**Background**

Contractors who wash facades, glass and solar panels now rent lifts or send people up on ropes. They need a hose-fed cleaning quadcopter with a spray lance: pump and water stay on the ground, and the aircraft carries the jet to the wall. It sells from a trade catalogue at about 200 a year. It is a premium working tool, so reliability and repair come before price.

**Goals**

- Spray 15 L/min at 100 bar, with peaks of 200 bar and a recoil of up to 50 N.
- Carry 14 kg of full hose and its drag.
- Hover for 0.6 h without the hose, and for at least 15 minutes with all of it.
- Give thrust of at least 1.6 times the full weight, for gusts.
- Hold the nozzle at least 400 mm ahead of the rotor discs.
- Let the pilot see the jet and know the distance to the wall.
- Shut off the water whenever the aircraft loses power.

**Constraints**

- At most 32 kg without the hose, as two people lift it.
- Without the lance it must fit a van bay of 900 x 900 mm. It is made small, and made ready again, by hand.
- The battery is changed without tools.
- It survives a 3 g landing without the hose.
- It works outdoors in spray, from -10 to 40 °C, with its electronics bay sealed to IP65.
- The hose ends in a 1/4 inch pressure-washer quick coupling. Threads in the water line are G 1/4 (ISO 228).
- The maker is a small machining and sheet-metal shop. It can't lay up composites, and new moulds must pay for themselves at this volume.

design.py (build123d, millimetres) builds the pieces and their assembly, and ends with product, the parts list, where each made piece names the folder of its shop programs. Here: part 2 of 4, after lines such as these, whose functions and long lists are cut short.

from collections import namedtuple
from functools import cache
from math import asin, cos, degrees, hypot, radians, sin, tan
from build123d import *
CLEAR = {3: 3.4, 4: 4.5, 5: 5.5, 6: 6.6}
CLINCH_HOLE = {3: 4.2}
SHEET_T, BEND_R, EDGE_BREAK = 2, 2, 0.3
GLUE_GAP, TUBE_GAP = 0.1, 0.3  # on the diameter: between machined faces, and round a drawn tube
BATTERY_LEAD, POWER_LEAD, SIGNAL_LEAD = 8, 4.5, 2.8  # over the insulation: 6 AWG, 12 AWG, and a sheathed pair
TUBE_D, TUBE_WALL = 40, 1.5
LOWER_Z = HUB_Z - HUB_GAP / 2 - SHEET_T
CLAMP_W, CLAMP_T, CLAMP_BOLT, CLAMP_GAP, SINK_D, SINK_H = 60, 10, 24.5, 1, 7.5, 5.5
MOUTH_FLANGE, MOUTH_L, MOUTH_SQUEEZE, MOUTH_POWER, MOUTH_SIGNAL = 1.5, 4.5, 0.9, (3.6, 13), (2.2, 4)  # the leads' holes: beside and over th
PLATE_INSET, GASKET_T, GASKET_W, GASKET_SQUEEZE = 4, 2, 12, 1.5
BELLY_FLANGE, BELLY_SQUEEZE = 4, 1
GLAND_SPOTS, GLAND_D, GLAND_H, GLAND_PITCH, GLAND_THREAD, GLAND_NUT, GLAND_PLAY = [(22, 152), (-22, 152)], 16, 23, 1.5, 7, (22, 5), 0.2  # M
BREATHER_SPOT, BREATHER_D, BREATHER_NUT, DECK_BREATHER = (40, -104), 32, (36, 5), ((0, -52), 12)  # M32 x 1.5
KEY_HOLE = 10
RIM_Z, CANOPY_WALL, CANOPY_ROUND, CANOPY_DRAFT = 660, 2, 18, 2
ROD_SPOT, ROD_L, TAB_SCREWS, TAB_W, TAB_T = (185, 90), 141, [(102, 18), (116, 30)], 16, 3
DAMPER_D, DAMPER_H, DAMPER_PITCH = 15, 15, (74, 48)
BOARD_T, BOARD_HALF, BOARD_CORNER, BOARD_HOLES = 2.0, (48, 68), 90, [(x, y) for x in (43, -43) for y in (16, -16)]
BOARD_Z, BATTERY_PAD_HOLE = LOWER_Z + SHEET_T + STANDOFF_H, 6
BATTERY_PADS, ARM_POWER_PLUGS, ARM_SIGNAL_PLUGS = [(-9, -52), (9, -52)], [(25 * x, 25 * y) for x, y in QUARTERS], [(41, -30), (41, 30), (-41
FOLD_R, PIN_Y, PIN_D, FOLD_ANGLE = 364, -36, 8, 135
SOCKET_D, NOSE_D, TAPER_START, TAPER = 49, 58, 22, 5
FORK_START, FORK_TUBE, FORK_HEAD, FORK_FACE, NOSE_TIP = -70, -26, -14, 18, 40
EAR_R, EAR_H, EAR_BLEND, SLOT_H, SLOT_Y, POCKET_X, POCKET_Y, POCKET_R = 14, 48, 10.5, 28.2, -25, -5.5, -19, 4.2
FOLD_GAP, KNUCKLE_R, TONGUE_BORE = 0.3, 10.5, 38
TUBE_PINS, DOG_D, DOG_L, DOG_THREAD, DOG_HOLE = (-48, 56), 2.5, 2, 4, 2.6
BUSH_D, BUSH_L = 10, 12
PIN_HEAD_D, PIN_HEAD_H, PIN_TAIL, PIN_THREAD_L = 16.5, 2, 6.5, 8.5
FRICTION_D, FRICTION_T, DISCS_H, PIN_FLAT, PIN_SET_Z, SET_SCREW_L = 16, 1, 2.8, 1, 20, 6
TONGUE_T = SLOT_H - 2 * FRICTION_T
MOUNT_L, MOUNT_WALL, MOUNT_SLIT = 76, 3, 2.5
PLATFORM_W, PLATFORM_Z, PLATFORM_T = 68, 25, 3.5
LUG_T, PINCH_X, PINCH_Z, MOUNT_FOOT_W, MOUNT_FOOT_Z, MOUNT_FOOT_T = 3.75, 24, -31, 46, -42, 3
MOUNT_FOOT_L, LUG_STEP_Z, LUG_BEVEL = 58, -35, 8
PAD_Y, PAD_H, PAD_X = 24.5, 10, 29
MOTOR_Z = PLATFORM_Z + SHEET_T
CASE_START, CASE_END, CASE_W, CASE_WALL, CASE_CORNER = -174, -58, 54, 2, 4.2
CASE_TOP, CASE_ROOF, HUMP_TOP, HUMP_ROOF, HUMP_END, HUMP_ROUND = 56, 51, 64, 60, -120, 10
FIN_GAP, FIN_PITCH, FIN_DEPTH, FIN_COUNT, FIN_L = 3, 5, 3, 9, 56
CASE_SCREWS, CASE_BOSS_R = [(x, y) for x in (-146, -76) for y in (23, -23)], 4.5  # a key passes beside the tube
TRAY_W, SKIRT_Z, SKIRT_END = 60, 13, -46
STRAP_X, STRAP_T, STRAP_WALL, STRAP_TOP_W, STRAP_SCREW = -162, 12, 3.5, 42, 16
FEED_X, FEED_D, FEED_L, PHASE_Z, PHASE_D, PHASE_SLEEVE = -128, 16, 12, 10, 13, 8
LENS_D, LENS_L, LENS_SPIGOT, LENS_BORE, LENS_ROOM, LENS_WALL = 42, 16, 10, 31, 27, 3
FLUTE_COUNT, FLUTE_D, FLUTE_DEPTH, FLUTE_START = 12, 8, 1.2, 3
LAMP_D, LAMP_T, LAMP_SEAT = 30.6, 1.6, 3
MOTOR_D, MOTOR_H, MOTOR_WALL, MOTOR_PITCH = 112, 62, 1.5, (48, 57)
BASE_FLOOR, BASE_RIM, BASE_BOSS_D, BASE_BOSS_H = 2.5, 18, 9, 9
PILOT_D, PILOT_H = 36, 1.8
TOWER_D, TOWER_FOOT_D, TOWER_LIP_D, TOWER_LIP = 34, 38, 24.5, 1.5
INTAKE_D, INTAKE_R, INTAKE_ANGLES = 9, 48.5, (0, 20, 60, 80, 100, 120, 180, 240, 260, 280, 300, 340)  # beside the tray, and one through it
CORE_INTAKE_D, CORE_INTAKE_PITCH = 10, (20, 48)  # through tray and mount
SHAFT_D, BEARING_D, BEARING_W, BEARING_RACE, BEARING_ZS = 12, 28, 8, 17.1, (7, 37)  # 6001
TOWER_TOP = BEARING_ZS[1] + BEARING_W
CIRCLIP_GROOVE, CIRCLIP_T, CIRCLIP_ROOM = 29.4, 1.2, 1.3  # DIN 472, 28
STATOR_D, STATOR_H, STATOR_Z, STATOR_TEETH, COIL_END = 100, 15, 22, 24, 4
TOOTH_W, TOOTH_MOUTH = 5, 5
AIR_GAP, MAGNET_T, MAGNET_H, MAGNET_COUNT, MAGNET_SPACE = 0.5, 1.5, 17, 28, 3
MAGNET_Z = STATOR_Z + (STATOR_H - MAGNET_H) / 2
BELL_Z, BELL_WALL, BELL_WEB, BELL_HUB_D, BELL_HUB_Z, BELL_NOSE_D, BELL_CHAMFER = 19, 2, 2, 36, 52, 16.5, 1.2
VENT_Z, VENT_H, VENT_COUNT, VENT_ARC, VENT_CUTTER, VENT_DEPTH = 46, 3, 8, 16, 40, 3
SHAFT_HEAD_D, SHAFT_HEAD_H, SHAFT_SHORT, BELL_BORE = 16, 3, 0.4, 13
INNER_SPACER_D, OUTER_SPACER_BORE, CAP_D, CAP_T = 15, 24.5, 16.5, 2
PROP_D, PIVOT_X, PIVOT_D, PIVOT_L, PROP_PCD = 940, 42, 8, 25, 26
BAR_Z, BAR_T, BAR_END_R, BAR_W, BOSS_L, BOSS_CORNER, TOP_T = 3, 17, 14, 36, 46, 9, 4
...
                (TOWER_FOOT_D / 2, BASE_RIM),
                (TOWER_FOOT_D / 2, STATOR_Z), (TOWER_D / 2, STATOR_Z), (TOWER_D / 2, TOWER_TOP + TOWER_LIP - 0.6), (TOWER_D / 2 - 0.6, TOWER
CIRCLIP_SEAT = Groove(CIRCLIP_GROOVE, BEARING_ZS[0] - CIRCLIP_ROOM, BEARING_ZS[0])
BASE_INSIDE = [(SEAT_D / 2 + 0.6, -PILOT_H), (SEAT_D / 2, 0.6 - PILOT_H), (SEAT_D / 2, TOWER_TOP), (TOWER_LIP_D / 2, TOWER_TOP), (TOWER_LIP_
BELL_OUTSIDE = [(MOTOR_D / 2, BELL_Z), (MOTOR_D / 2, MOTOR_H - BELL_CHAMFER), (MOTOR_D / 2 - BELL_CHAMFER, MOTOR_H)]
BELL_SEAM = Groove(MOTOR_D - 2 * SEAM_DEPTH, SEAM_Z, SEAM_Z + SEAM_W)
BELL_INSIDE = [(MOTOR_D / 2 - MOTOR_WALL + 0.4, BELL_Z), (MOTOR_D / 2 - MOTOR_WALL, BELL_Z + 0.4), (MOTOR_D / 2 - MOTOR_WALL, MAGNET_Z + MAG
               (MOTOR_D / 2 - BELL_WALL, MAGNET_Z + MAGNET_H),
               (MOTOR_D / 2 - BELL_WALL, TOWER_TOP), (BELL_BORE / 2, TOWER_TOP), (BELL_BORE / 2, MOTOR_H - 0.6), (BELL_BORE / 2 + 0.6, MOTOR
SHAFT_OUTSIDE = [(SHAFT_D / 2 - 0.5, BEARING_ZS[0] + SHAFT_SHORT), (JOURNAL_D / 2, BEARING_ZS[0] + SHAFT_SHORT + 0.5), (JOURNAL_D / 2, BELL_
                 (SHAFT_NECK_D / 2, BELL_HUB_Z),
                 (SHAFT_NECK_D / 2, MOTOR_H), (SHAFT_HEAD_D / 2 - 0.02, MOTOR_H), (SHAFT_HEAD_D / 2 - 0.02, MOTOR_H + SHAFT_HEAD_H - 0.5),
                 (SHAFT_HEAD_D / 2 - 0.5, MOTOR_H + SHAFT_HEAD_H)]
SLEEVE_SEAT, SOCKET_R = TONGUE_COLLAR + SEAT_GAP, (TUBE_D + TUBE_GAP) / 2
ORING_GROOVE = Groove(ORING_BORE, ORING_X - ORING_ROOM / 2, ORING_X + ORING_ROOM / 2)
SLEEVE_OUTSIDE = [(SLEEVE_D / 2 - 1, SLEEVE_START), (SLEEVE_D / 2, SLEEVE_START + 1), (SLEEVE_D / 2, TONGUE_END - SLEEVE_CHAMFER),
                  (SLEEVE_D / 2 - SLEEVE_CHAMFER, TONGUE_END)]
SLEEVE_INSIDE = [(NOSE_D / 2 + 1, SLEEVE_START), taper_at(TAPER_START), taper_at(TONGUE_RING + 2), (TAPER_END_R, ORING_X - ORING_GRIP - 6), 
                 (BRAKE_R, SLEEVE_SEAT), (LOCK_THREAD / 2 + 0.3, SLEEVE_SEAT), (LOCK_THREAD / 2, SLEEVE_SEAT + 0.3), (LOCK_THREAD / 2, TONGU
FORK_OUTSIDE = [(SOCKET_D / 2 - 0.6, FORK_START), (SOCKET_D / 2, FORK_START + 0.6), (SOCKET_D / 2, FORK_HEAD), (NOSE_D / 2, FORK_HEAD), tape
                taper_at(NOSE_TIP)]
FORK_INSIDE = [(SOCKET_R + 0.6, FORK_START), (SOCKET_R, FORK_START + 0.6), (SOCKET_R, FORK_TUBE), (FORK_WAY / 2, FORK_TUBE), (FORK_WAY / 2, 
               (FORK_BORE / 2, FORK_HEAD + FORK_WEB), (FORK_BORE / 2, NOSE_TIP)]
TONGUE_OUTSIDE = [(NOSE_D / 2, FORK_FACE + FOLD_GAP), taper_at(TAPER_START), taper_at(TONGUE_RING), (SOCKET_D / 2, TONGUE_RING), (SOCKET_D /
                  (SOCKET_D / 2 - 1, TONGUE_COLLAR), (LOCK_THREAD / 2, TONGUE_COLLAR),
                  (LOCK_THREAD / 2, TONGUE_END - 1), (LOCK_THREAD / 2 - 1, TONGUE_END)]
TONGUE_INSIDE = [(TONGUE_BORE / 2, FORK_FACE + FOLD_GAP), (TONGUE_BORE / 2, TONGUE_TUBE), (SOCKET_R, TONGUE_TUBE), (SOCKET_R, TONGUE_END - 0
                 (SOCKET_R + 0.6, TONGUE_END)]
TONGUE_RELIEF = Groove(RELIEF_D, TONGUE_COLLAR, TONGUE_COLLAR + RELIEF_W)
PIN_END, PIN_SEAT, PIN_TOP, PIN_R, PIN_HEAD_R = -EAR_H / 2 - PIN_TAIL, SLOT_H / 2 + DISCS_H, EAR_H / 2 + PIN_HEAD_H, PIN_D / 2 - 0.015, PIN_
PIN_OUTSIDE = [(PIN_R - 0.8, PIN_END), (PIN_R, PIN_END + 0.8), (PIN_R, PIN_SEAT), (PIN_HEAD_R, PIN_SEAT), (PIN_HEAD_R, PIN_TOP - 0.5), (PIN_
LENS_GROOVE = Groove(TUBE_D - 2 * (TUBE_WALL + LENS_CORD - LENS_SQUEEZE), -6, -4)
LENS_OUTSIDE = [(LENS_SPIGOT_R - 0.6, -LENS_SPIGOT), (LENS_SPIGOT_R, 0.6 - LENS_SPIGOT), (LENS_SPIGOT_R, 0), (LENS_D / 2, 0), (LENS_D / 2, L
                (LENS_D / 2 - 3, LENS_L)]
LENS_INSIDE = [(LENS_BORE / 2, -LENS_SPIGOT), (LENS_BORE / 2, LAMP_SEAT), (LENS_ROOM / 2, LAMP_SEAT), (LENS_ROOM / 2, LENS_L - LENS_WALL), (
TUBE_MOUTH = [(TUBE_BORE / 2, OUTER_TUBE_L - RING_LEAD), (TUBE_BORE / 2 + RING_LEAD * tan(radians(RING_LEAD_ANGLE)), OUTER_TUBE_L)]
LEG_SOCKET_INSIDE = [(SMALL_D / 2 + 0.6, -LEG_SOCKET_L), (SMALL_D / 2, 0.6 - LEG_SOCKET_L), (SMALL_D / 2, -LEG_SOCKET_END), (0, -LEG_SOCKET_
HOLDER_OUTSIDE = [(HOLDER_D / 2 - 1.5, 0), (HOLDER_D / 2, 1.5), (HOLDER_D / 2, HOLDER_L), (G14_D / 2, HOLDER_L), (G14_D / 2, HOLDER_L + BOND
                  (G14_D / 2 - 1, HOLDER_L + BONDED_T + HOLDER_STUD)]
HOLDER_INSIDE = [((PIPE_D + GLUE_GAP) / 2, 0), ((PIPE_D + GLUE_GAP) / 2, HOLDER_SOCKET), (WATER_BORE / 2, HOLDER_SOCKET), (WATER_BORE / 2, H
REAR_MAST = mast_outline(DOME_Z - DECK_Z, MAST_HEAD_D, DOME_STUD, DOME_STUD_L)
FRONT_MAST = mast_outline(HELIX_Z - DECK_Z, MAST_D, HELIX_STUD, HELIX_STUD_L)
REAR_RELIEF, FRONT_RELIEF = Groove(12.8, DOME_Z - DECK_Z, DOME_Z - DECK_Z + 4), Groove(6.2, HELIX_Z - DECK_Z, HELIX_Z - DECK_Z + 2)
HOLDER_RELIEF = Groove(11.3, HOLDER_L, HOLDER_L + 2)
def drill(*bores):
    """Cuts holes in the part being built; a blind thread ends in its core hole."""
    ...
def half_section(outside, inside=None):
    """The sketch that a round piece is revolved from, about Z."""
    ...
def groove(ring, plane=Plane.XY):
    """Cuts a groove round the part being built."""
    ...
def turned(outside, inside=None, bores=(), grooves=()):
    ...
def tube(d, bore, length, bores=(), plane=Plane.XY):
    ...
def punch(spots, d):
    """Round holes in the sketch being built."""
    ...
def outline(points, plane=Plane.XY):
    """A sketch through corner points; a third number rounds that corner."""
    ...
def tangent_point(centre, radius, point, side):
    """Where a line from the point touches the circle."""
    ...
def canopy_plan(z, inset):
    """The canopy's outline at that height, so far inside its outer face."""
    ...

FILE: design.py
def make_camera_tab():
    front, back = CAMERA_Y - GIMBAL_SIZE[1] / 2, CAMERA_TAB_SCREWS[0][1] + 6
    with BuildPart() as part:
        with BuildSketch():
            with Locations((0, (front + back) / 2)):
                RectangleRounded(CAMERA_TAB_W, back - front, 6)
            punch(CAMERA_TAB_SCREWS + [(x, CAMERA_Y + y) for x, y in corners(*GIMBAL_PITCH)], CLEAR[3])
        extrude(amount=TAB_T)
    return part.part


def make_rear_mast():
    return turned(REAR_MAST, bores=[MAST_HOLE], grooves=[REAR_RELIEF])


def make_front_mast():
    return turned(FRONT_MAST, bores=[MAST_HOLE], grooves=[FRONT_RELIEF])


BOARD_OUTLINE = [(sx * x, sy * y) for sx, sy, way in ((1, 1, 1), (-1, 1, -1), (-1, -1, 1), (1, -1, -1))
                 for x, y in [(BOARD_HALF[0], BOARD_CORNER - BOARD_HALF[0]), (BOARD_CORNER - BOARD_HALF[1], BOARD_HALF[1])][::way]]


def make_power_board():
    with BuildPart() as part:
        with BuildSketch():
            add(outline(BOARD_OUTLINE))
            punch(BOARD_HOLES, 3.2)
            punch(BATTERY_PADS, BATTERY_PAD_HOLE)
        extrude(amount=BOARD_T)
    return part.part


# ======== Arms and folds

def make_inner_tube():
    return tube(TUBE_D, TUBE_BORE, INNER_TUBE_L, INNER_TUBE_HOLES, Plane.YZ)


def make_outer_tube():
    """Its outboard mouth opens wider than the lens's O-ring, and squeezes it on a shallow cone."""
    with BuildPart() as part:
        add(tube(TUBE_D, TUBE_BORE, OUTER_TUBE_L, OUTER_TUBE_HOLES, Plane.YZ))
        revolve(Rot(0, 90, 0) * half_section(TUBE_MOUTH), Axis.X, mode=Mode.SUBTRACT)
    return part.part


def along_arm(d, start, end, mode=Mode.ADD):
    """A cylinder on the X axis, in the part being built."""
    with Locations(Pos(start, 0, 0) * Rot(0, 90, 0)):
        Cylinder(d / 2, end - start, align=ON, mode=mode)


def ear_outline():
    corner = (FORK_FACE, -NOSE_D / 2 - 1)
    with BuildSketch() as sketch:
        with BuildLine():
            touch = tangent_point((0, PIN_Y), EAR_R, corner, -1)
            Polyline(touch, corner, (FORK_FACE, 0), (FORK_HEAD, 0), (FORK_HEAD, PIN_Y))
            ThreePointArc((FORK_HEAD, PIN_Y), (0, PIN_Y - EAR_R), touch)
        make_face()
    return sketch.sketch


def head_outline():
    """The fork seen along the arm: the ring, blended into the block that its ears are cut from."""
    with BuildSketch(Plane.YZ) as sketch:
        Circle(NOSE_D / 2)
        Rectangle(EAR_R - PIN_Y + 1, EAR_H, align=(Align.MAX, Align.CENTER))
        fillet([v for v in sketch.vertices() if -NOSE_D / 2 < v.X < 0 and abs(abs(v.Y) - EAR_H / 2) < 0.01], EAR_BLEND)
    return sketch.sketch


def make_fold_fork():
    """The fixed half: a socket, two ears, and a tapered half-round nose on the side away from the pin."""
    with BuildPart() as part:
        extrude(ear_outline(), NOSE_D / 2, both=True)
        extrude(head_outline(), FORK_FACE, both=True, mode=Mode.INTERSECT)
        revolve(Rot(0, 90, 0) * half_section(FORK_OUTSIDE), Axis.X)
        with Locations((FORK_FACE, 0, 0)):
            Box(NOSE_TIP, NOSE_D, 2 * NOSE_D, align=(Align.MIN, Align.MAX, Align.CENTER), mode=Mode.SUBTRACT)
        with Locations((0, SLOT_Y, 0)):
            Box(4 * EAR_R, NOSE_D, SLOT_H, align=(Align.CENTER, Align.MAX, Align.CENTER), mode=Mode.SUBTRACT)
        extrude(throat_pocket(), POCKET_Y - SLOT_Y, mode=Mode.SUBTRACT)
        revolve(Rot(0, 90, 0) * half_section(FORK_INSIDE), Axis.X, mode=Mode.SUBTRACT)
        drill(FORK_PIN_HOLE, FORK_HEAD_HOLE, FORK_SET_HOLE, FORK_DRAIN, *FORK_HOLES)
    return part.part


def throat_pocket():
    """Room for the tongue's neck, under the floor of the slot."""
    with BuildSketch(Plane.XZ.offset(-POCKET_Y)) as sketch:
        with Locations((POCKET_X, 0)):
            RectangleRounded(NOSE_TIP, SLOT_H, POCKET_R, align=(Align.MIN, Align.CENTER))
    return sketch.sketch


def knuckle_outline():
    """The tongue seen along its pin; the heel meets the floor of the fork's slot when the arm is folded."""
    pin, face, neck = (0, PIN_Y), FORK_FACE + FOLD_GAP, POCKET_Y - 0.5
    dx, dy = polar(EAR_R, 180 - degrees(asin((SLOT_Y - PIN_Y) / EAR_R)) + FOLD_ANGLE)
    heel, throat = (dx, PIN_Y + dy), (face - 6, neck)
    with BuildSketch() as sketch:
        with Locations(pin):
            Circle(KNUCKLE_R)
        add(outline([tangent_point(pin, KNUCKLE_R, heel, -1), heel, (face - 8, heel[1] + 4), (face, PIN_Y), (face, neck), throat,
                     tangent_point(pin, KNUCKLE_R, throat, 1), pin]))
    return sketch.sketch


def make_fold_tongue():
    """The moving half: a knuckle, the other half of the taper, and a socket that carries the lock's thread."""
    with BuildPart() as part:
        revolve(Rot(0, 90, 0) * half_section(TONGUE_OUTSIDE, TONGUE_INSIDE), Axis.X)
        groove(TONGUE_RELIEF, Plane.YZ)
        groove(ORING_GROOVE, Plane.YZ)
        with Locations((NOSE_TIP + FOLD_GAP, 0, 0)):
            Box(NOSE_TIP, NOSE_D, 2 * NOSE_D, align=(Align.MAX, Align.MIN, Align.CENTER), mode=Mode.SUBTRACT)
        extrude(knuckle_outline(), TONGUE_T / 2, both=True)
        drill(TONGUE_BUSH_HOLE, *TONGUE_HOLES)
    return part.part


def make_lock_sleeve():
    return turned(SLEEVE_OUTSIDE, SLEEVE_INSIDE)


def make_fold_pin():
    """Its head is guided in the fork's upper ear, where a set screw bears on the flat."""
    with BuildPart() as part:
        revolve(half_section(PIN_OUTSIDE), Axis.Z)
        with Locations((0, PIN_FLAT - PIN_HEAD_D / 2, PIN_SEAT)):
            Box(PIN_HEAD_D, PIN_HEAD_D, PIN_TOP - PIN_SEAT, align=(Align.CENTER, Align.MAX, Align.MIN), mode=Mode.SUBTRACT)
    return part.part


# ======== Propulsion

def mount_section():
    """The motor mount's extrusion, across the tube: platform, ring, pinch lugs and foot."""
    ring, lugs = TUBE_D / 2 + MOUNT_WALL, MOUNT_SLIT + 2 * LUG_T
    with BuildSketch() as sketch:
        Circle(ring)
        RectangleRounded(2 * PAD_Y, PAD_H, 0.5)
        with Locations((0, PLATFORM_Z - PLATFORM_T / 2)):
            RectangleRounded(PLATFORM_W, PLATFORM_T, 1)
        add(outline([(-12, 17), (12, 17), (18, PLATFORM_Z - 1), (-18, PLATFORM_Z - 1)]))
        with Locations((0, MOUNT_FOOT_Z)):
            Rectangle(lugs, -MOUNT_FOOT_Z, align=(Align.CENTER, Align.MIN))
            RectangleRounded(MOUNT_FOOT_W, MOUNT_FOOT_T, 1, align=(Align.CENTER, Align.MIN))
    return sketch.sketch


def make_motor_mount():
    end, foot = MOUNT_L / 2, MOUNT_FOOT_L / 2
    cut_back = [(foot, MOUNT_FOOT_Z), (foot, LUG_STEP_Z), (end - LUG_BEVEL, LUG_STEP_Z), (end, LUG_STEP_Z + LUG_BEVEL), (end, MOUNT_FOOT_Z)]
    with BuildPart() as part:
        extrude(Plane.YZ * mount_section(), MOUNT_L / 2, both=True)
        along_arm(TUBE_D, -MOUNT_L, MOUNT_L, Mode.SUBTRACT)
        Box(MOUNT_L, MOUNT_SLIT, -MOUNT_FOOT_Z, align=UNDER, mode=Mode.SUBTRACT)
        for side in (1, -1):
            extrude(outline([(side * x, z) for x, z in cut_back], Plane.XZ), MOUNT_FOOT_W, both=True, mode=Mode.SUBTRACT)
        drill(*MOUNT_HOLES, *MOUNT_INTAKES)
    return part.part


def tray_flat(skirt):
    """The tray's outline; skirt is the half width at the controller."""
    web, wide, end = TRAY_W / 2 - BEND_R - SHEET_T, PLATFORM_W / 2, MOUNT_L / 2
    half = [(CASE_START, skirt), (SKIRT_END, skirt), (SKIRT_END, web), (-end - 4, web), (-end, wide, 3),
            (end, wide, 4)] if skirt > web else [(CASE_START, web), (-end - 4, web), (-end, wide, 3), (end, wide, 4)]
    with BuildSketch() as sketch:
        add(outline([(p[0], -p[1], *p[2:]) for p in half] + half[::-1]))
        punch([(0, 0)], PILOT_D + 0.3)
        punch(corners(*MOTOR_PITCH), CLEAR[4])
        punch([(STRAP_X, STRAP_SCREW), (STRAP_X, -STRAP_SCREW)], CLEAR[3])
        punch([(FEED_X, 0)], FEED_D)
        punch([(-INTAKE_R, 0)], INTAKE_D)
        punch(CORE_INTAKES, CORE_INTAKE_D)
    return sketch.sketch


def make_controller_tray():
    """Runs from under the motor to the strap, with two skirts bent down beside the tube."""
    web, out = TRAY_W / 2 - BEND_R - SHEET_T, TRAY_W / 2
    skirt = [(web - 1, MOTOR_Z), (out, MOTOR_Z, BEND_R + SHEET_T), (out, SKIRT_Z), (out - SHEET_T, SKIRT_Z), (out - SHEET_T, PLATFORM_Z, BEND_R), (web - 1, PLATFORM_Z)]
    with BuildPart() as part:
        for side in (1, -1):
            extrude(outline([(side * p[0], *p[1:]) for p in skirt], Plane.YZ.offset(CASE_START)), SKIRT_END - CASE_START, dir=X)
        extrude(Pos(0, 0, PLATFORM_Z) * tray_flat(web), SHEET_T, dir=Z)
        drill(*TRAY_HOLES)
    return part.part


def case_room():
    """The pocket in the controller's case, round its four screw bosses."""
    with BuildSketch() as sketch:
        with Locations(((CASE_START + CASE_END) / 2, 0)):
            Rectangle(CASE_END - CASE_START - 2 * CASE_WALL, CASE_W - 2 * CASE_WALL)
        with Locations(*[(x, y * 2) for x, y in CASE_SCREWS]):
            SlotCenterToCenter(2 * abs(CASE_SCREWS[0][1]), 2 * CASE_BOSS_R, rotation=90, mode=Mode.SUBTRACT)
        offset(amount=-CASE_CORNER)
        offset(amount=CASE_CORNER)
    return sketch.sketch


HUMP_ROOM = (CASE_START + 8, HUMP_END - 3, CASE_W - 4 * CASE_BOSS_R)


def case_plan():
    with BuildSketch() as sketch:
        add(outline([(CASE_START, -CASE_W / 2), (CASE_END, -CASE_W / 2, CASE_CORNER + CASE_WALL), (CASE_END, CASE_W / 2, CASE_CORNER + CASE_WALL),
                     (CASE_START, CASE_W / 2)]))
    return sketch.sketch


def hump_room():
    with BuildSketch() as sketch:
        with Locations(((HUMP_ROOM[0] + HUMP_ROOM[1]) / 2, 0)):
            RectangleRounded(HUMP_ROOM[1] - HUMP_ROOM[0], HUMP_ROOM[2], CASE_CORNER)
    return sketch.sketch


def make_controller_case():
    side = [(CASE_START, MOTOR_Z), (CASE_END, MOTOR_Z), (CASE_END, CASE_TOP), (HUMP_END, CASE_TOP), (HUMP_END, HUMP_TOP), (CASE_START, HUMP_TOP, HUMP_ROUND)]
    with BuildPart() as part:
        extrude(outline(side, Plane.XZ), CASE_W / 2, both=True)
        extrude(case_plan(), HUMP_TOP, dir=Z, mode=Mode.INTERSECT)
        extrude(Pos(0, 0, MOTOR_Z) * case_room(), CASE_ROOF - MOTOR_Z, dir=Z, mode=Mode.SUBTRACT)
        extrude(Pos(0, 0, CASE_ROOF) * hump_room(), HUMP_ROOF - CASE_ROOF, dir=Z, mode=Mode.SUBTRACT)
        with BuildSketch(Plane.XY.offset(CASE_TOP)):
            with Locations((CASE_END, 0)), GridLocations(0, FIN_PITCH, 1, FIN_COUNT):
                SlotCenterToCenter(2 * FIN_L, FIN_GAP)
        extrude(amount=-FIN_DEPTH, mode=Mode.SUBTRACT)
        drill(*CASE_HOLES, CASE_LEAD_HOLE)
    return part.part


def make_controller_strap():
    ring = TUBE_D / 2 + STRAP_WALL
    top = (STRAP_TOP_W / 2, PLATFORM_Z)
    touch = tangent_point((0, 0), ring, top, -1)
    with BuildPart() as part:
        with BuildSketch(Plane.YZ):
            Circle(ring)
            add(outline([touch, top, (-top[0], top[1]), (-touch[0], touch[1])]))
            Circle(SOCKET_R, mode=Mode.SUBTRACT)
        extrude(amount=STRAP_T / 2, both=True)
        drill(*STRAP_HOLES)
    return part.part


FLUTE_SPOTS = ring_of((LENS_D + FLUTE_D) / 2 - FLUTE_DEPTH, FLUTE_COUNT, 0)


def make_lamp_lens():
    flutes = [Bore((x, y, LENS_L), -Z, FLUTE_D, LENS_L - FLUTE_START) for x, y in FLUTE_SPOTS]
    return turned(LENS_OUTSIDE, LENS_INSIDE, flutes, [LENS_GROOVE])


def make_lamp_board():
    with BuildPart() as part:
        Cylinder(LAMP_D / 2, LAMP_T, align=ON)
    return part.part


def make_motor_base():
    with BuildPart() as part:
        revolve(half_section(BASE_OUTSIDE, BASE_INSIDE), Axis.Z)
        with BuildSketch(Plane.XY.offset(BASE_FLOOR)):
            Circle(MOTOR_D / 2 - MOTOR_WALL)
            Circle(TOWER_FOOT_D / 2, mode=Mode.SUBTRACT)
        extrude(amount=BASE_RIM - BASE_FLOOR, mode=Mode.SUBTRACT)
        with Locations(*corners(*MOTOR_PITCH)):
            Cylinder(BASE_BOSS_D / 2, BASE_BOSS_H, align=ON)
        with Locations((0, 0, CIRCLIP_SEAT.start)):
            Cylinder(CIRCLIP_SEAT.d / 2, CIRCLIP_ROOM, align=ON, mode=Mode.SUBTRACT)
        drill(*base_intakes(), *BASE_HOLES, BASE_LEAD_HOLE)
    return part.part


def base_intakes():
    rim = [polar(INTAKE_R, angle) for angle in INTAKE_ANGLES]
    return [Bore((x, y, BASE_FLOOR), -Z, d, BASE_FLOOR) for spots, d in ((rim, INTAKE_D), (CORE_INTAKES, CORE_INTAKE_D)) for x, y in spots]


VENT_R = MOTOR_D / 2 + VENT_CUTTER / 2 - VENT_DEPTH


def make_motor_bell():
    # With its magnets and shaft in, it is balanced to G 6.3 by epoxy putty in the corner under its top
    with BuildPart() as part:
        revolve(half_section(BELL_OUTSIDE, BELL_INSIDE), Axis.Z)
        groove(BELL_SEAM)
        for core, top in ((BELL_NOSE_D, BELL_HUB_Z), (BELL_HUB_D, MOTOR_H - BELL_WEB)):
            with BuildSketch(Plane.XY.offset(TOWER_TOP)):
                Circle(MOTOR_D / 2 - BELL_WALL)
                Circle(core / 2, mode=Mode.SUBTRACT)
            extrude(amount=top - TOWER_TOP, mode=Mode.SUBTRACT)
        for k in range(VENT_COUNT):
            with BuildSketch(Plane.XY.offset(VENT_Z)):
                SlotArc(Edge.make_circle(VENT_R, start_angle=360 * k / VENT_COUNT - VENT_ARC / 2, end_angle=360 * k / VENT_COUNT + VENT_ARC / 2), VENT_CUTTER)
            extrude(amount=VENT_H, dir=Z, mode=Mode.SUBTRACT)
        drill(*BELL_HOLES)
    return part.part


def make_motor_shaft():
    return turned(SHAFT_OUTSIDE, bores=[SHAFT_HOLE])


BEARING_SPAN = BEARING_ZS[1] - BEARING_ZS[0] - BEARING_W
INNER_SPACER = (INNER_SPACER_D, SHAFT_D + 0.2, BEARING_SPAN)
OUTER_SPACER = (BEARING_D - 0.2, OUTER_SPACER_BORE, BEARING_SPAN)


def make_inner_spacer():
    return tube(*INNER_SPACER)


def make_outer_spacer():
    return tube(*OUTER_SPACER)


def make_shaft_cap():
    return tube(CAP_D, CLEAR[5], CAP_T)


def bar_outline():
    """The propeller hub seen from above: round at the pivots, widest at the boss."""
    shoulder = (BOSS_L / 2 - BOSS_CORNER + 3, BAR_W / 2)
    touch = tangent_point((PIVOT_X, 0), BAR_END_R, shoulder, -1)
    with BuildSketch() as sketch:
        with Locations((PIVOT_X, 0), (-PIVOT_X, 0)):
            Circle(BAR_END_R)
        add(outline([(sx * x, sy * y) for sx, sy, way in ((1, 1, 1), (-1, 1, -1), (-1, -1, 1), (1, -1, -1)) for x, y in [touch, shoulder][::way]]))
    return sketch.sketch


def boss_outline():
    with BuildSketch() as sketch:
        RectangleRounded(BOSS_L, BAR_W, BOSS_CORNER)
    return sketch.sketch

def make_propeller_hub():
    with BuildPart() as part:
        extrude(boss_outline(), BOSS_TOP)
        extrude(Pos(0, 0, BAR_Z) * bar_outline(), BAR_T, dir=Z)
        drill(Bore((0, 0, 0), Z, SHAFT_HEAD_D, BOSS_TOP), *HUB_SEATS, *HUB_HOLES, *hub_through_holes())
    return part.part


def hub_through_holes():
    screws = [Bore((x, y, BOSS_TOP), -Z, CLEAR[4], BOSS_TOP) for x, y in ring_of(PROP_PCD / 2, 4)]
    return screws + [Bore((x, 0, BOSS_TOP), -Z, LIGHTENING_D, BOSS_TOP) for x in (LIGHTENING_X, -LIGHTENING_X)]


def make_propeller_plate():
    with BuildPart() as part:
        with BuildSketch():
            add(bar_outline())
            punch([(PIVOT_X, 0), (-PIVOT_X, 0)], PIVOT_D)
            punch(ring_of(PROP_PCD / 2, 4), CLEAR[4])
        extrude(amount=TOP_T)
    return part.part


def blade_edges(row, hand):
    """The leading and the trailing edge at one station; hand is 1 for a blade that turns anticlockwise."""
    radius, lead, trail, pitch, _, droop = row
    return [Vector(radius - PIVOT_X, hand * y, y * tan(radians(pitch)) - droop) for y in (lead, trail)]


def blade_section(row, hand):
    """A nearly flat-bottomed aerofoil, with a land at both edges; toward the neck it becomes a full oval."""
    nose, tail = blade_edges(row, hand)
    blend = min(max(row[0] - BLADE_ROWS[1][0], 0) / 60, 1)
    belly, aft = 0.5 - 0.4 * blend, 0.96 - 0.46 * blend
    land, swell = Z * BLADE_LAND / 2, Z * (row[4] - BLADE_LAND) / 0.75
    skins = [Edge.make_bezier(nose + land * side, *[nose + (tail - nose) * along + (land + swell * share) * side for along in (0.04, aft)], tail + land * side)
             for side, share in ((1, 1 - belly), (-1, belly))]
    return Face(Wire([skins[0], Edge.make_line(tail + land, tail - land), skins[1], Edge.make_line(nose - land, nose + land)]))


def neck_slot_section(row, slot, n, hand):
    (nose, tail), (first, width, roof) = blade_edges(row, hand), slot
    start = first + n * (width + NECK_RIB)
    front, back = (nose + (tail - nose) * along / (row[1] - row[2]) + Z * roof for along in (start, start + width))
    flare = Y * hand * ROOT_H * tan(radians(SLOT_DRAFT))
    return Face(Wire.make_polygon([front, back, back - flare - Z * ROOT_H, front + flare - Z * ROOT_H]))


def neck_slots(hand):
    with BuildPart() as part:
        for n in range(3):
            loft([neck_slot_section(row, slot, n, hand) for row, slot in zip(BLADE_ROWS[1:], NECK_SLOTS)])
    return part.part


def blade(hand, eye=BLADE_EYE):
    """The root is grooved from both sides between its eye and its rim; the eye is reamed for a bush."""
    # Blades are weighed at the tip and sorted into pairs within 0.1 %
    top, rim, hub, lean = ROOT_H / 2, ROOT_D / 2, BUSH_D / 2 + ROOT_WALL, 0.1
    face = [(rim - lean, top), (rim - ROOT_WALL, top), (rim - ROOT_WALL - lean, ROOT_WEB / 2), (hub + lean, ROOT_WEB / 2), (hub, top), (0, top)]
    with BuildPart() as part:
        loft([blade_section(row, hand) for row in BLADE_ROWS])
        add(neck_slots(hand), mode=Mode.SUBTRACT)
        Cylinder(rim - ROOT_WALL / 2, 2 * ROOT_H, mode=Mode.SUBTRACT)
        revolve(outline([(rim, 0), *face, *[(r, -z) for r, z in face[::-1]]], Plane.XZ), Axis.Z)
        drill(eye)
    return part.part


def make_anticlockwise_blade():
    return blade(1)


def make_clockwise_blade():
    return blade(-1)


# ======== Landing gear and cage

def make_leg():
    return tube(SMALL_D, GEAR_BORE, LEG_L, LEG_HOLES)


def make_skid():
    """Both ends stay open, and are chamfered inside and out."""
    with BuildPart() as part:
        add(tube(SMALL_D, GEAR_BORE, SKID_L))
        chamfer(part.edges().filter_by(GeomType.CIRCLE), EDGE_BREAK)
        drill(*SKID_HOLES)
    return part.part


def make_foot_sleeve():
    return tube(FOOT_D, FOOT_BORE, FOOT_L)


def make_leg_socket():
    """Z along the leg; the slanted top lies against the lower plate, and the cross bolt draws the slit mouth shut."""
    with BuildPart() as part:
        revolve(half_section([(LEG_SOCKET_D / 2, -LEG_SOCKET_L), (LEG_SOCKET_D / 2, LEG_SOCKET_D / 4)], LEG_SOCKET_INSIDE), Axis.Z)
        split(bisect_by=Plane((0, 0, 0), z_dir=-LEG_DOWN), keep=Keep.BOTTOM)
        with Locations((0, 0, -LEG_SOCKET_L)):
            Box(LEG_SOCKET_D + 1, *LEG_SLIT, align=ON, mode=Mode.SUBTRACT)
        drill(*LEG_SOCKET_HOLES, LEG_SOCKET_BOLT)
    return part.part


def tee_bounds():
    """The tee's split face and its three drafted ends."""
    with BuildPart() as part:
        with BuildSketch(Plane.XY.offset(TEE_GAP / 2)):
            with Locations((0, TEE_H)):
                Rectangle(TEE_L, 2 * TEE_H, align=(Align.CENTER, Align.MAX))
        extrude(amount=SMALL_D / 2 + TEE_WALL, taper=TEE_DRAFT)
    return part.part


def tee_bores():
    with BuildPart() as part:
        Cylinder(SMALL_D / 2, 2 * TEE_L, rotation=(0, 90, 0))
        with Locations(Rot(-90, 0, 0)):
            Cylinder(SMALL_D / 2, 2 * TEE_H, align=ON)
    return part.part


def make_tee_half():
    """Half of the clamp between leg (along Y) and skid (along X); it opens toward -Z."""
    gusset = [(TEE_L / 2 + 1, 0), (TEE_L / 2 + 1, TEE_SCREW + 3, 5), (TEE_TOP - 2, TEE_SCREW + 16)]
    with BuildPart() as part:
        Cylinder(TEE_TOP, TEE_L + 4, rotation=(0, 90, 0))
        with Locations(Rot(-90, 0, 0)):
            Cylinder(TEE_TOP - 0.1, TEE_H + 1, align=ON)
        extrude(outline(gusset + [(-p[0], *p[1:]) for p in gusset[::-1]]), TEE_FACE, dir=Z)
        with Locations((0, 0), (0, TEE_LEG_BOLT)):
            Cone(TEE_SEAT_D / 2 + 2, TEE_SEAT_D / 2, TEE_TOP, align=ON)
        drill(*[Bore((0, y, TEE_TOP), -Z, TEE_SEAT_D - 2, TEE_SINK) for y in (0, TEE_LEG_BOLT)])
        add(tee_bounds(), mode=Mode.INTERSECT)
        add(tee_bores(), mode=Mode.SUBTRACT)
        drill(*TEE_HOLES)
    return part.part


def collar_outline():
    with BuildSketch() as sketch:
        Circle(COLLAR_D / 2)
        Rectangle(COLLAR_REACH, COLLAR_EARS, align=(Align.MAX, Align.CENTER))
        fillet([v for v in sketch.vertices() if -COLLAR_D / 2 < v.X < 0 and abs(abs(v.Y) - COLLAR_EARS / 2) < 0.01], COLLAR_FILLET)
        Circle(SMALL_D / 2, mode=Mode.SUBTRACT)
    return sketch.sketch


def make_leg_collar():
    """A slit ring; the screw that draws it shut also holds the end of a cage rail against one ear."""
    with BuildPart() as part:
        extrude(collar_outline(), COLLAR_L / 2, both=True)
        Box(COLLAR_REACH, SLIT, COLLAR_L, align=(Align.MAX, Align.CENTER, Align.CENTER), mode=Mode.SUBTRACT)
        drill(*COLLAR_HOLES)
    return part.part


def make_cage_rail():
    with BuildPart() as part:
        Box(RAIL_L, RAIL_W, RAIL_H)
        drill(*RAIL_HOLES)
    return part.part


def make_cage_post():
    with BuildPart() as part:
        Box(BAR, BAR, CAGE_H, align=ON)
        drill(*POST_HOLES)
    return part.part


def slot_spots(columns):
    return [((i - (columns - 1) / 2) * SLOT_PITCH[0], SLOT_FIRST + j * SLOT_PITCH[1]) for j in range(SLOT_ROWS) for i in range(columns)]


def cage_wall(width, columns, screw_x, screw_zs, notches=()):
    """As on door and floor, all its cut edges are broken on both faces."""
    with BuildPart() as part:
        with BuildSketch():
            RectangleRounded(width, CAGE_H, 2, align=(Align.CENTER, Align.MIN))
            with Locations(*slot_spots(columns)):
                SlotOverall(SLOT_L, SLOT_W, rotation=-45, mode=Mode.SUBTRACT)
            punch([(x, z) for x in (screw_x, -screw_x) for z in screw_zs], CLEAR[3])
            for x in notches:
                with Locations((x, 0)):
                    Rectangle(RAIL_W + 0.8, 2 * RAIL_H + 0.8, mode=Mode.SUBTRACT)
        extrude(amount=WALL_T)
    return part.part


def make_cage_front():
    return cage_wall(CAGE_W, END_SLOTS, POST_X, END_SCREWS)


def make_cage_door():
    """The rear wall stands in the floor by two tabs and is locked by two pins; the battery's plug and button are reached through its notch"""
    reach = SLOT_L / 2
    slots = [(x, z) for x, z in slot_spots(END_SLOTS) if z > SLOT_FIRST and (abs(x) > DOOR_NOTCH[0] / 2 + reach or z < CAGE_H - DOOR_NOTCH[1] - reach)]
    with BuildPart() as part:
        with BuildSketch():
            RectangleRounded(CAGE_W, CAGE_H, 2, align=(Align.CENTER, Align.MIN))
            with Locations((DOOR_TAB_X, 0), (-DOOR_TAB_X, 0)):
                RectangleRounded(DOOR_TAB[0], 2 * DOOR_TAB[1], 2)
            with Locations((0, CAGE_H)):
                RectangleRounded(DOOR_NOTCH[0], 2 * DOOR_NOTCH[1], 8, mode=Mode.SUBTRACT)
            with Locations(*slots):
                SlotOverall(SLOT_L, SLOT_W, rotation=-45, mode=Mode.SUBTRACT)
            punch([(POST_X, DOOR_PIN_Z), (-POST_X, DOOR_PIN_Z)], DOOR_PIN_D + DOOR_PLAY)
        extrude(amount=WALL_T)
    return part.part


def make_cage_side():
    return cage_wall(CAGE_L - 2 * WALL_T - 0.6, SIDE_SLOTS, POST_Y, SIDE_SCREWS, (RAIL_PITCH / 2, -RAIL_PITCH / 2))


RUNNER_SCREW_SPOTS = [(x, y) for x in (RUNNER_X, -RUNNER_X) for y in RUNNER_SCREWS]


def make_cage_floor():
    with BuildPart() as part:
        with BuildSketch():
            with Locations((0, FLOOR_LIP / 2)):
                RectangleRounded(CAGE_W, CAGE_L + FLOOR_LIP, 2)
            with Locations(*[(x, (CAGE_L - WALL_T) / 2) for x in (DOOR_TAB_X, -DOOR_TAB_X)]):
                Rectangle(DOOR_TAB[0] + 2 * DOOR_PLAY, WALL_T + 2 * DOOR_PLAY, mode=Mode.SUBTRACT)
            with Locations(*FLOOR_WINDOWS):
                RectangleRounded(*FLOOR_WINDOW, 8, mode=Mode.SUBTRACT)
            with Locations(*[(side * (BATTERY_SIZE[0] + BELT_T) / 2, BELT_Y - GEAR_Y) for side in (1, -1)]):
                SlotCenterToCenter(BELT_W, 4, rotation=90, mode=Mode.SUBTRACT)
            punch(corners(2 * POST_X, 2 * POST_Y), CLEAR[3])
            punch(corners(2 * HANGER_SCREW, RAIL_PITCH) + corners(2 * RAIL_SCREW_X, RAIL_PITCH), CLEAR[4])
            punch([(x, -RAIL_PITCH / 2) for x in (EYE_X, -EYE_X)], CLEAR[6])
            punch([(x, y - GEAR_Y) for x, y in RUNNER_SCREW_SPOTS], 3.9)
            punch([(RADAR_SPOT[0], RADAR_SPOT[1] - GEAR_Y)], CLEAR[5])
            punch([(FLOOR_CABLE_HOLE[0], FLOOR_CABLE_HOLE[1] - GEAR_Y)], FLOOR_CABLE_D)
        extrude(amount=SHEET_T)
    return part.part


def runner_outline():
    """Seen from the side, X along the cage: a ramp at the door, a bridge over each rail, and a horn that stops the battery."""
    nose, top = HORN_Y - HORN_SIZE[0], RUNNER_H + HORN_SIZE[1]
    with BuildSketch() as sketch:
        add(outline([(nose, 0), (BATTERY_REAR - PAD_SQUEEZE, 0), (BATTERY_REAR - PAD_SQUEEZE, RUNNER_TOE), (BATTERY_REAR - RUNNER_RAMP, RUNNER_H, 20), (HORN_Y, RUNNER_H),
                     (HORN_Y, top), (nose + HORN_SIZE[0] / 2, top, 3), (nose, RUNNER_H, 10)]))
        with Locations(*[(y, 0) for y in RAIL_YS]):
            Rectangle(RAIL_W + 0.6, 2 * RAIL_H, mode=Mode.SUBTRACT)
    return sketch.sketch


def make_battery_runner():
    with BuildPart() as part:
        extrude(runner_outline(), RUNNER_T, dir=Z)
        drill(*RUNNER_HOLES)
    return part.part


def guide_outline():
    """Lies on both rails beside the battery; its face on -X is flared at both ends, and relieved where the belt passes."""
    (width, length, _), (flare, lead) = GUIDE_SIZE, GUIDE_LEAD
    face, relief = BATTERY_SIZE[0] / 2 + GUIDE_PLAY - GUIDE_SCREW_X, abs(BELT_Y - GEAR_Y) + BELT_W / 2 + 2
    half = [(face + 2 * BELT_T, relief), (face, relief + 8), (face, length / 2 - lead), (face + flare, length / 2), (face + width, length / 2)]
    return outline(half + [(x, -y) for x, y in half[::-1]])


def make_battery_guide():
    with BuildPart() as part:
        extrude(guide_outline(), GUIDE_SIZE[2], dir=Z)
        drill(*GUIDE_HOLES)
    return part.part


def make_battery_pad():
    with BuildPart() as part:
        Box(*BATTERY_PAD, align=ON)
    return part.part


# ======== Lance, valve housing and radar post

def make_boom():
    return tube(SMALL_D, SMALL_D - 2 * SMALL_WALL, BOOM_L)


def make_boom_hanger():
    with BuildPart() as part:
        with BuildSketch(Plane.XZ):
            with Locations((0, CLAMP_GAP / 2)):
                Rectangle(HANGER_W, HANGER_H - CLAMP_GAP / 2, align=(Align.CENTER, Align.MIN))
            Circle(SMALL_D / 2, mode=Mode.SUBTRACT)
            with Locations((0, (HANGER_H + SMALL_D / 2) / 2)):
                RectangleRounded(*HANGER_WINDOW, 4.2, mode=Mode.SUBTRACT)
        extrude(amount=HANGER_T / 2, both=True)
        drill(*HANGER_HOLES)
    return part.part


def make_hanger_cap():
    with BuildPart() as part:
        with BuildSketch(Plane.XZ):
            with Locations((0, -CLAMP_GAP / 2)):
                Rectangle(HANGER_W, HANGER_CAP - CLAMP_GAP / 2, align=(Align.CENTER, Align.MAX))
            Circle(SMALL_D / 2, mode=Mode.SUBTRACT)
        extrude(amount=HANGER_T / 2, both=True)
        drill(*HANGER_CAP_HOLES)
    return part.part


def lance_clamp_outline():
    ring = SMALL_D / 2 + LANCE_CLAMP_WALL
    with BuildSketch(Plane.XZ) as sketch:
        Circle(ring)
        with Locations((0, -PIPE_DROP / 2)):
            SlotCenterToCenter(PIPE_DROP, LANCE_WAIST, rotation=90)
        RectangleRounded(LANCE_LUG_W, LANCE_LUG_H, 1.5, align=(Align.CENTER, Align.MIN))
        fillet([v for v in sketch.vertices() if abs(hypot(v.X, v.Y) - ring) < 0.01 and abs(v.Y) > 1], LANCE_FILLET)
        punch([(0, 0)], SMALL_D)
        punch([(0, -PIPE_DROP)], PIPE_D)
    return sketch.sketch


def make_lance_clamp():
    """Grips the boom above and the pipe below; slit from the top to the pipe."""
    with BuildPart() as part:
        extrude(lance_clamp_outline(), LANCE_CLAMP_T / 2, both=True)
        with Locations((0, 0, -PIPE_DROP)):
            Box(SLIT, LANCE_CLAMP_T, PIPE_DROP + LANCE_LUG_H, align=ON, mode=Mode.SUBTRACT)
        drill(*LANCE_CLAMP_HOLES)
    return part.part


def make_boom_coupler():
    with BuildPart() as part:
        with BuildSketch():
            Circle(COUPLER_D / 2)
            Circle(SMALL_D / 2, mode=Mode.SUBTRACT)
            Rectangle(COUPLER_D, SLIT, align=(Align.MIN, Align.CENTER), mode=Mode.SUBTRACT)
        extrude(amount=COUPLER_L)
    return part.part


def band_outline():
    with BuildSketch(Plane.XZ) as sketch:
        Circle(BAND_D / 2)
        RectangleRounded(BAND_REACH, LANCE_LUG_W, 1.5, align=(Align.MIN, Align.CENTER))
        fillet([v for v in sketch.vertices() if abs(hypot(v.X, v.Y) - BAND_D / 2) < 0.01 and abs(v.Y) > 1], LANCE_FILLET)
        Circle(COUPLER_D / 2, mode=Mode.SUBTRACT)
    return sketch.sketch


def make_coupler_band():
    with BuildPart() as part:
        extrude(band_outline(), BAND_T / 2, both=True)
        Box(BAND_REACH, BAND_T, SLIT, align=(Align.MIN, Align.CENTER, Align.CENTER), mode=Mode.SUBTRACT)
        drill(*BAND_HOLES)
    return part.part


def make_water_pipe():
    return tube(PIPE_D, PIPE_D - 2 * PIPE_WALL, PIPE_TAIL - PIPE_TIP)


def make_pipe_guard():
    return tube(GUARD_D, GUARD_BORE, GUARD_L)


def make_nozzle_holder():
    """Welded on the pipe; its stud is G 1/4."""
    return turned(HOLDER_OUTSIDE, HOLDER_INSIDE, grooves=[HOLDER_RELIEF])


def make_valve_housing():
    """A cup that hangs from the valve; the origin is the middle of its open top."""
    width, length, height = HOUSING_SIZE
    with BuildPart() as part:
        for inset, mode in ((0, Mode.ADD), (HOUSING_WALL, Mode.SUBTRACT)):
            with BuildSketch() as sketch:
                Rectangle(width - 2 * inset, length - 2 * inset)
                chamfer(sketch.vertices(), HOUSING_CHAMFER - 0.6 * inset)
            extrude(amount=inset - height, mode=mode)
        chamfer(part.faces().sort_by(Axis.Z)[0].edges(), 1.2)
        for side in (1, -1):
            with Locations(*[(side * (width / 2 - HOUSING_WALL / 2 + VALVE_SIZE[0] / 2) / 2, y, 0) for y in (VALVE_SCREW_Y, -VALVE_SCREW_Y)]):
                Box((width - HOUSING_WALL - VALVE_SIZE[0]) / 2, 8, VALVE_SIZE[2] - 4, align=UNDER)
            with Locations((side * width / 2, 4, -0.62 * height)):
                Box(2 * HOUSING_PANEL[2], *HOUSING_PANEL[:2], mode=Mode.SUBTRACT)
        with BuildSketch(Plane.XZ):
            SlotCenterToCenter(2 * (VALVE_TOP - PIPE_Z), HOUSING_NOTCH, rotation=90)
        extrude(amount=length, both=True, mode=Mode.SUBTRACT)
        drill(*[Bore((width / 2, y, PIPE_Z - VALVE_TOP), -X, CLEAR[3], width) for y in (VALVE_SCREW_Y, -VALVE_SCREW_Y)], Bore((0, 0, -height), Z, 5, HOUSING_WALL))
    return part.part


def make_radar_post():
    return tube(RADAR_POST[0], CLEAR[5], RADAR_POST[1])


def make_radar_hanger():
    return tube(RADAR_HANGER[0], CLEAR[5], RADAR_HANGER[1])


# ======== Standard parts

CAP_HEADS = {3: (5.5, 3, 2.5), 4: (7, 4, 3), 5: (8.5, 5, 4)}  # ISO 4762: diameter, height, key
BUTTON_HEADS = {3: (5.7, 1.65, 2), 4: (7.6, 2.2, 2.5), 5: (9.5, 2.75, 3)}  # ISO 7380
NUTS = {3: (5.5, 2.4, 4), 4: (7, 3.2, 5), 6: (10, 3, 3), 8: (13, 4, 4)}  # across flats, hexagon, overall height
CLINCH = {3: (6.3, 1.5)}


def hexagon(across, start, end, mode=Mode.ADD):
    """A hexagon on the Z axis, in the part being built."""
    with BuildSketch(Plane.XY.offset(start)) as sketch:
        RegularPolygon(across / 2, 6, major_radius=False)
    extrude(sketch.sketch, end - start, dir=Z, mode=mode)


def shank(d, length):
    return [(0.38 * d, -length), (d / 2, 0.12 * d - length), (d / 2, 0)]


@cache
def cap_screw(d, length):
    head, height, key = CAP_HEADS[d]
    with BuildPart() as part:
        revolve(half_section([*shank(d, length), (head / 2, 0), (head / 2, 0.9 * height), (0.45 * head, height)]), Axis.Z)
        hexagon(key, 0.45 * height, height, Mode.SUBTRACT)
    return part.part


@cache
def button_screw(d, length):
    head, height, key = BUTTON_HEADS[d]
    with BuildPart() as part:
        revolve(half_section([*shank(d, length), (head / 2, 0), (head / 2, 0.15 * height), (0.455 * head, 0.4 * height), (0.36 * head, 0.75 * height),
                              (0.22 * head, height)]), Axis.Z)
        hexagon(key, 0.4 * height, height, Mode.SUBTRACT)
    return part.part


def make_set_screw():
    """Its dog point stands in the tube's hole, and its shoulder bears on the tube."""
    with BuildPart() as part:
        revolve(half_section([(DOG_D / 2 - 0.4, -DOG_THREAD - DOG_L), (DOG_D / 2, 0.4 - DOG_THREAD - DOG_L), (DOG_D / 2, -DOG_THREAD), (2, -DOG_THREAD), (2, 0)]), Axis.Z)
        hexagon(2, -2, 0, Mode.SUBTRACT)
    return part.part


@cache
def nut(d):
    across, flats, height = NUTS[d]
    with BuildPart() as part:
        hexagon(across, 0, flats)
        Cylinder(0.46 * across, height, align=ON)
        Cylinder(d / 2, height, align=ON, mode=Mode.SUBTRACT)
    return part.part


@cache
def clinch_nut(d):
    body, height = CLINCH[d]
    return turned([(CLINCH_HOLE[d] / 2, -0.9), (CLINCH_HOLE[d] / 2, 0), (body / 2, 0), (body / 2, height)], [(d / 2, -0.9), (d / 2, height)])


def make_pin_set_screw():
    with BuildPart() as part:
        revolve(half_section(shank(4, SET_SCREW_L)), Axis.Z)
        hexagon(2, -2.3, 0, Mode.SUBTRACT)
    return part.part


def make_runner_screw():
    with BuildPart() as part:
        revolve(half_section([(0.35, -13), (1.75, -10.2), (1.75, 0), (3.3, 0), (3.3, 1.7), (2.25, 2.9)]), Axis.Z)
        with Locations((0, 0, 2.9)), PolarLocations(0, 2, angular_range=180):
            Box(3.6, 0.8, 1.6, align=UNDER, mode=Mode.SUBTRACT)
    return part.part


def make_door_pin():
    """A ball lock pin with a button in its handle; its two balls stand behind the post."""
    r, tip = DOOR_PIN_D / 2, -DOOR_PIN_GRIP - 6
    with BuildPart() as part:
        revolve(half_section([(r - 0.8, tip), (r, tip + 0.8), (r, 0), (4.5, 0), (4.5, 2), (3.5, 3), (3.5, 9), (9, 12), (9, 15), (3, 15), (3, 18)]), Axis.Z)
        with Locations(*[(side * (r - 0.5), 0, -DOOR_PIN_GRIP - 0.3) for side in (1, -1)]):
            Sphere(0.8)
    return part.part


def make_blade_bolt():
    """Shoulder screw ISO 7379; the shoulder's end lies on z = 0."""
    with BuildPart() as part:
        revolve(half_section([(2.4, -11), (3, -10.4), (3, -2.6), (2.3, -2.6), (2.3, 0), (PIVOT_D / 2 - 0.01, 0), (PIVOT_D / 2 - 0.01, PIVOT_L), (6.5, PIVOT_L),
                              (6.5, PIVOT_L + 5), (6, PIVOT_L + 5.5)]), Axis.Z)
        hexagon(4, PIVOT_L + 2.2, PIVOT_L + 5.5, Mode.SUBTRACT)
    return part.part


def make_bearing_circlip():
    outer = CIRCLIP_GROOVE / 2
    with BuildPart() as part:
        with BuildSketch():
            Circle(outer)
            with Locations((0, -0.6)):
                Circle(outer - 2.3, mode=Mode.SUBTRACT)
            with Locations((4.7, 2.9 - outer), (-4.7, 2.9 - outer)):
                Circle(2.2)
                Circle(1, mode=Mode.SUBTRACT)
            Circle(outer, mode=Mode.INTERSECT)
            Rectangle(5.4, 2 * outer, align=(Align.CENTER, Align.MAX), mode=Mode.SUBTRACT)
        extrude(amount=CIRCLIP_T)
    return part.part


def o_ring(bore, cord):
    with BuildPart() as part:
        Torus((bore + cord) / 2, cord / 2)
    return part.part


def grommet(hole, bore):
    flange = hole / 2 + min(hole / 8, 2)
    return turned([(flange - 0.8, -SHEET_T - 2), (flange, -SHEET_T - 1), (flange, -SHEET_T), (hole / 2, -SHEET_T), (hole / 2, 0), (flange, 0), (flange, 1),
                   (flange - 0.8, 2)], [(bore / 2, -SHEET_T - 2), (bore / 2, 2)])


def make_tray_grommet():
    """Its flange lies on the tray, and its sleeve lines the holes of tray and tube."""
    r = FEED_D / 2 + 0.2
    return turned([(r - 0.8, -FEED_L), (r, 1 - FEED_L), (r, 0), (r + 2, 0), (r + 2, 1), (r + 1, 2)], [(FEED_D / 2 - 2, -FEED_L), (FEED_D / 2 - 2, 2)])


def make_key_plug():
    """A blind grommet; its panel lies under z = 0."""
    r = KEY_HOLE / 2
    return turned([(r + 0.7, -SHEET_T - 1.5), (r + 1.5, -SHEET_T), (r, -SHEET_T), (r, 0), (r + 1, 0), (r, 1.5)])


def make_cable_gland():
    r, across = GLAND_D / 2, 19
    with BuildPart() as part:
        revolve(half_section([(r - 0.7, -GLAND_THREAD), (r, 0.7 - GLAND_THREAD), (r, 0), (across / 2, 0), (across / 2, 1), (r, 1), (r, 6.5), (9.1, 6.5), (9.1, 17),
                              (8.2, 20.5), (6.2, GLAND_H)], [(5.4, -GLAND_THREAD), (5.4, 5.5), (BATTERY_LEAD / 2, 7), (BATTERY_LEAD / 2, GLAND_H)]), Axis.Z)
        for start, end in ((1, 5.5), (6.5, 14.5)):
            with BuildSketch(Plane.XY.offset(start)):
                RegularPolygon(across / 2, 6, major_radius=False)
                Circle(r - 1, mode=Mode.SUBTRACT)
            extrude(amount=end - start)
    return part.part


def make_breather():
    """A vent whose membrane lies under a cap, out of the jet; its sealing face is z = 0."""
    r = BREATHER_D / 2
    with BuildPart() as part:
        revolve(half_section([(r - 0.7, -GLAND_THREAD - 2), (r, -GLAND_THREAD - 1.3), (r, 0), (r + 2, 0), (r + 2, 12), (r + 1, 13)],
                             [(r - 3, -GLAND_THREAD - 2), (r - 3, 7), (0, 7)]), Axis.Z)
        with BuildSketch():
            RegularPolygon(BREATHER_NUT[0] / 2 + 1, 6, major_radius=False)
            Circle(r, mode=Mode.SUBTRACT)
        extrude(amount=5)
        with Locations((0, 0, 9)), PolarLocations(r + 2, 6):
            Box(3, 10, 2, mode=Mode.SUBTRACT)
    return part.part


def panel_nut(d, across, height):
    with BuildPart() as part:
        hexagon(across, 0, height)
        Cylinder(d / 2, height, align=ON, mode=Mode.SUBTRACT)
    return part.part


def make_belly_seal():
    """A sponge profile round the lower plate's edge, whose rim is squeezed by the canopy; z = 0 is the plate's underside."""
    with BuildPart() as part:
        for inset, reach in ((PLATE_INSET, SHEET_T), (PLATE_INSET + BELLY_FLANGE, -GASKET_T)):
            with BuildSketch():
                add(canopy_plan(LOWER_Z, CANOPY_WALL - BELLY_SQUEEZE))
                add(canopy_plan(LOWER_Z, inset), mode=Mode.SUBTRACT)
            extrude(amount=reach)
    return part.part


def make_tube_plug():
    shank_r = SMALL_D / 2 - SMALL_WALL + 0.02
    return turned([(shank_r - 0.6, -11), (shank_r, -10), (shank_r, 0), (SMALL_D / 2, 0), (SMALL_D / 2, 1.5), (SMALL_D / 2 - 1.5, 3),
                   (shank_r - 1.5, 3), (shank_r - 1.5, -9.5)])


def make_mouth_bush():
    """A slit rubber bung that shuts an arm's tube round its four leads; X points down."""
    shank_r = TUBE_D / 2 - TUBE_WALL + MOUTH_SQUEEZE
    holes = [Bore((-z, side * y, -MOUTH_FLANGE), Z, d, MOUTH_FLANGE + MOUTH_L) for (y, z), d in ((MOUTH_POWER, POWER_LEAD), (MOUTH_SIGNAL, SIGNAL_LEAD)) for side in (1, -1)]
    return turned([(TUBE_D / 2, -MOUTH_FLANGE), (TUBE_D / 2, 0), (shank_r, 0), (shank_r, MOUTH_L - 1.5), (shank_r - 1.5, MOUTH_L)], bores=holes)


def make_damper_plate():
    return turned([(DAMPER_D / 2 - 0.3, 0), (DAMPER_D / 2 - 0.3, 1.5), (3.1, 1.5), (3.1, 6)], [(2, 0), (2, 5), (0, 5)])


def make_damper_rubber():
    with BuildPart() as part:
        with Locations((0, 0, 1.5)):
            Cylinder(DAMPER_D / 2, DAMPER_H - 3, align=ON)
        drill(Bore((0, 0, 0), Z, 6.2, 6), Bore((0, 0, DAMPER_H), -Z, 6.2, 6))
    return part.part


def make_hose_eye():
    with BuildPart() as part:
        revolve(half_section([*shank(6, 13), (10, 0), (10, 2.7), (2.2, 6)]), Axis.Z)
        with Locations(Pos(0, 0, 18) * Rot(90, 0, 0)):
            Torus(14, 4)
    return part.part


# ======== Bought units

def make_motor_stator():
    """The lamination stack, on a light hub."""
    with BuildPart() as part:
        with BuildSketch(Plane.XY.offset(STATOR_Z)):
            Circle(STATOR_D / 2)
            Circle(STATOR_D / 2 - 1.5, mode=Mode.SUBTRACT)
            with PolarLocations(STATOR_D / 2, STATOR_TEETH, 180 / STATOR_TEETH):
                Rectangle(5, TOOTH_MOUTH, mode=Mode.SUBTRACT)
            with PolarLocations(STATOR_D / 2 - 8, STATOR_TEETH):
                Rectangle(14.5, TOOTH_W)
            Circle(STATOR_D / 2 - 14)
            with PolarLocations(26, 6):
                Circle(6, mode=Mode.SUBTRACT)
            Circle((TOWER_D + GLUE_GAP) / 2, mode=Mode.SUBTRACT)
        extrude(amount=STATOR_H)
    return part.part


def make_motor_winding():
    """A coil round each tooth, joined by the ring of phase leads under them."""
    with BuildPart() as part:
        for k in range(STATOR_TEETH):
            with BuildSketch(Plane(Rot(0, 0, 360 * k / STATOR_TEETH) * Pos(STATOR_D / 2 - 13, 0, STATOR_Z + STATOR_H / 2) * Rot(0, 90, 0))):
                RectangleRounded(STATOR_H + 2 * COIL_END, 9, 3)
                Rectangle(STATOR_H, TOOTH_W, mode=Mode.SUBTRACT)
            extrude(amount=10.5)
        with BuildSketch(Plane.XY.offset(STATOR_Z - COIL_END - 1.5)):
            Circle(STATOR_D / 2 - 9)
            Circle(STATOR_D / 2 - 12, mode=Mode.SUBTRACT)
        extrude(amount=2.5)
    return part.part


def make_magnet_ring():
    inner = STATOR_D / 2 + AIR_GAP
    with BuildPart() as part:
        with BuildSketch(Plane.XY.offset(MAGNET_Z)):
            Circle(inner + MAGNET_T)
            with PolarLocations(inner, MAGNET_COUNT):
                Rectangle(4 * MAGNET_T, MAGNET_SPACE, mode=Mode.SUBTRACT)
            Circle(inner, mode=Mode.SUBTRACT)
        extrude(amount=MAGNET_H)
        revolve(half_section([(MOTOR_D / 2 - MOTOR_WALL - GLUE_GAP / 2, z) for z in (MAGNET_Z, MAGNET_Z + MAGNET_H)],
                             [(inner + MAGNET_T, z) for z in (MAGNET_Z, MAGNET_Z + MAGNET_H)]), Axis.Z)
    return part.part


ESC_Z, SOCKET_H = CASE_ROOF - 9, 6
FEED_SOCKETS, PHASE_SOCKET_X, PHASE_SOCKET_YS = [(-2.2, 3.3), (-2.2, -3.3), (4, 0)], -104, (0, -7, 7)  # plus, minus and signal; the three phases


def make_speed_controller():
    """A board with its bridge under a heat spreader, and three capacitors under the case's hump; its six sockets are on the underside."""
    with BuildPart() as part:
        with Locations((-115, 0, ESC_Z)):
            Box(102, 28, 1.6, align=ON)
        with Locations((-92, 0, ESC_Z + 1.6)), GridLocations(16, 13, 3, 2):
            Box(12, 10, 2.4, align=ON)
        with Locations((-92, 0, ESC_Z + 4)):
            Box(50, 26, CASE_ROOF - ESC_Z - 4, align=ON)
        with Locations((-144.5, 0, ESC_Z + 7.6)), GridLocations(13.2, 0, 3, 1):
            Cylinder(6.25, 22, rotation=(90, 0, 0))
        with Locations((-150, 0, ESC_Z)):
            Box(10, 10, 1.4, align=UNDER)
        with Locations(*[(FEED_X + x, y, ESC_Z) for x, y in FEED_SOCKETS]):
            Cylinder(3, SOCKET_H, align=UNDER)
        with Locations(*[(PHASE_SOCKET_X, y, ESC_Z) for y in PHASE_SOCKET_YS]):
            Box(12, SOCKET_H, SOCKET_H, align=(Align.MAX, Align.CENTER, Align.MAX))
    return part.part
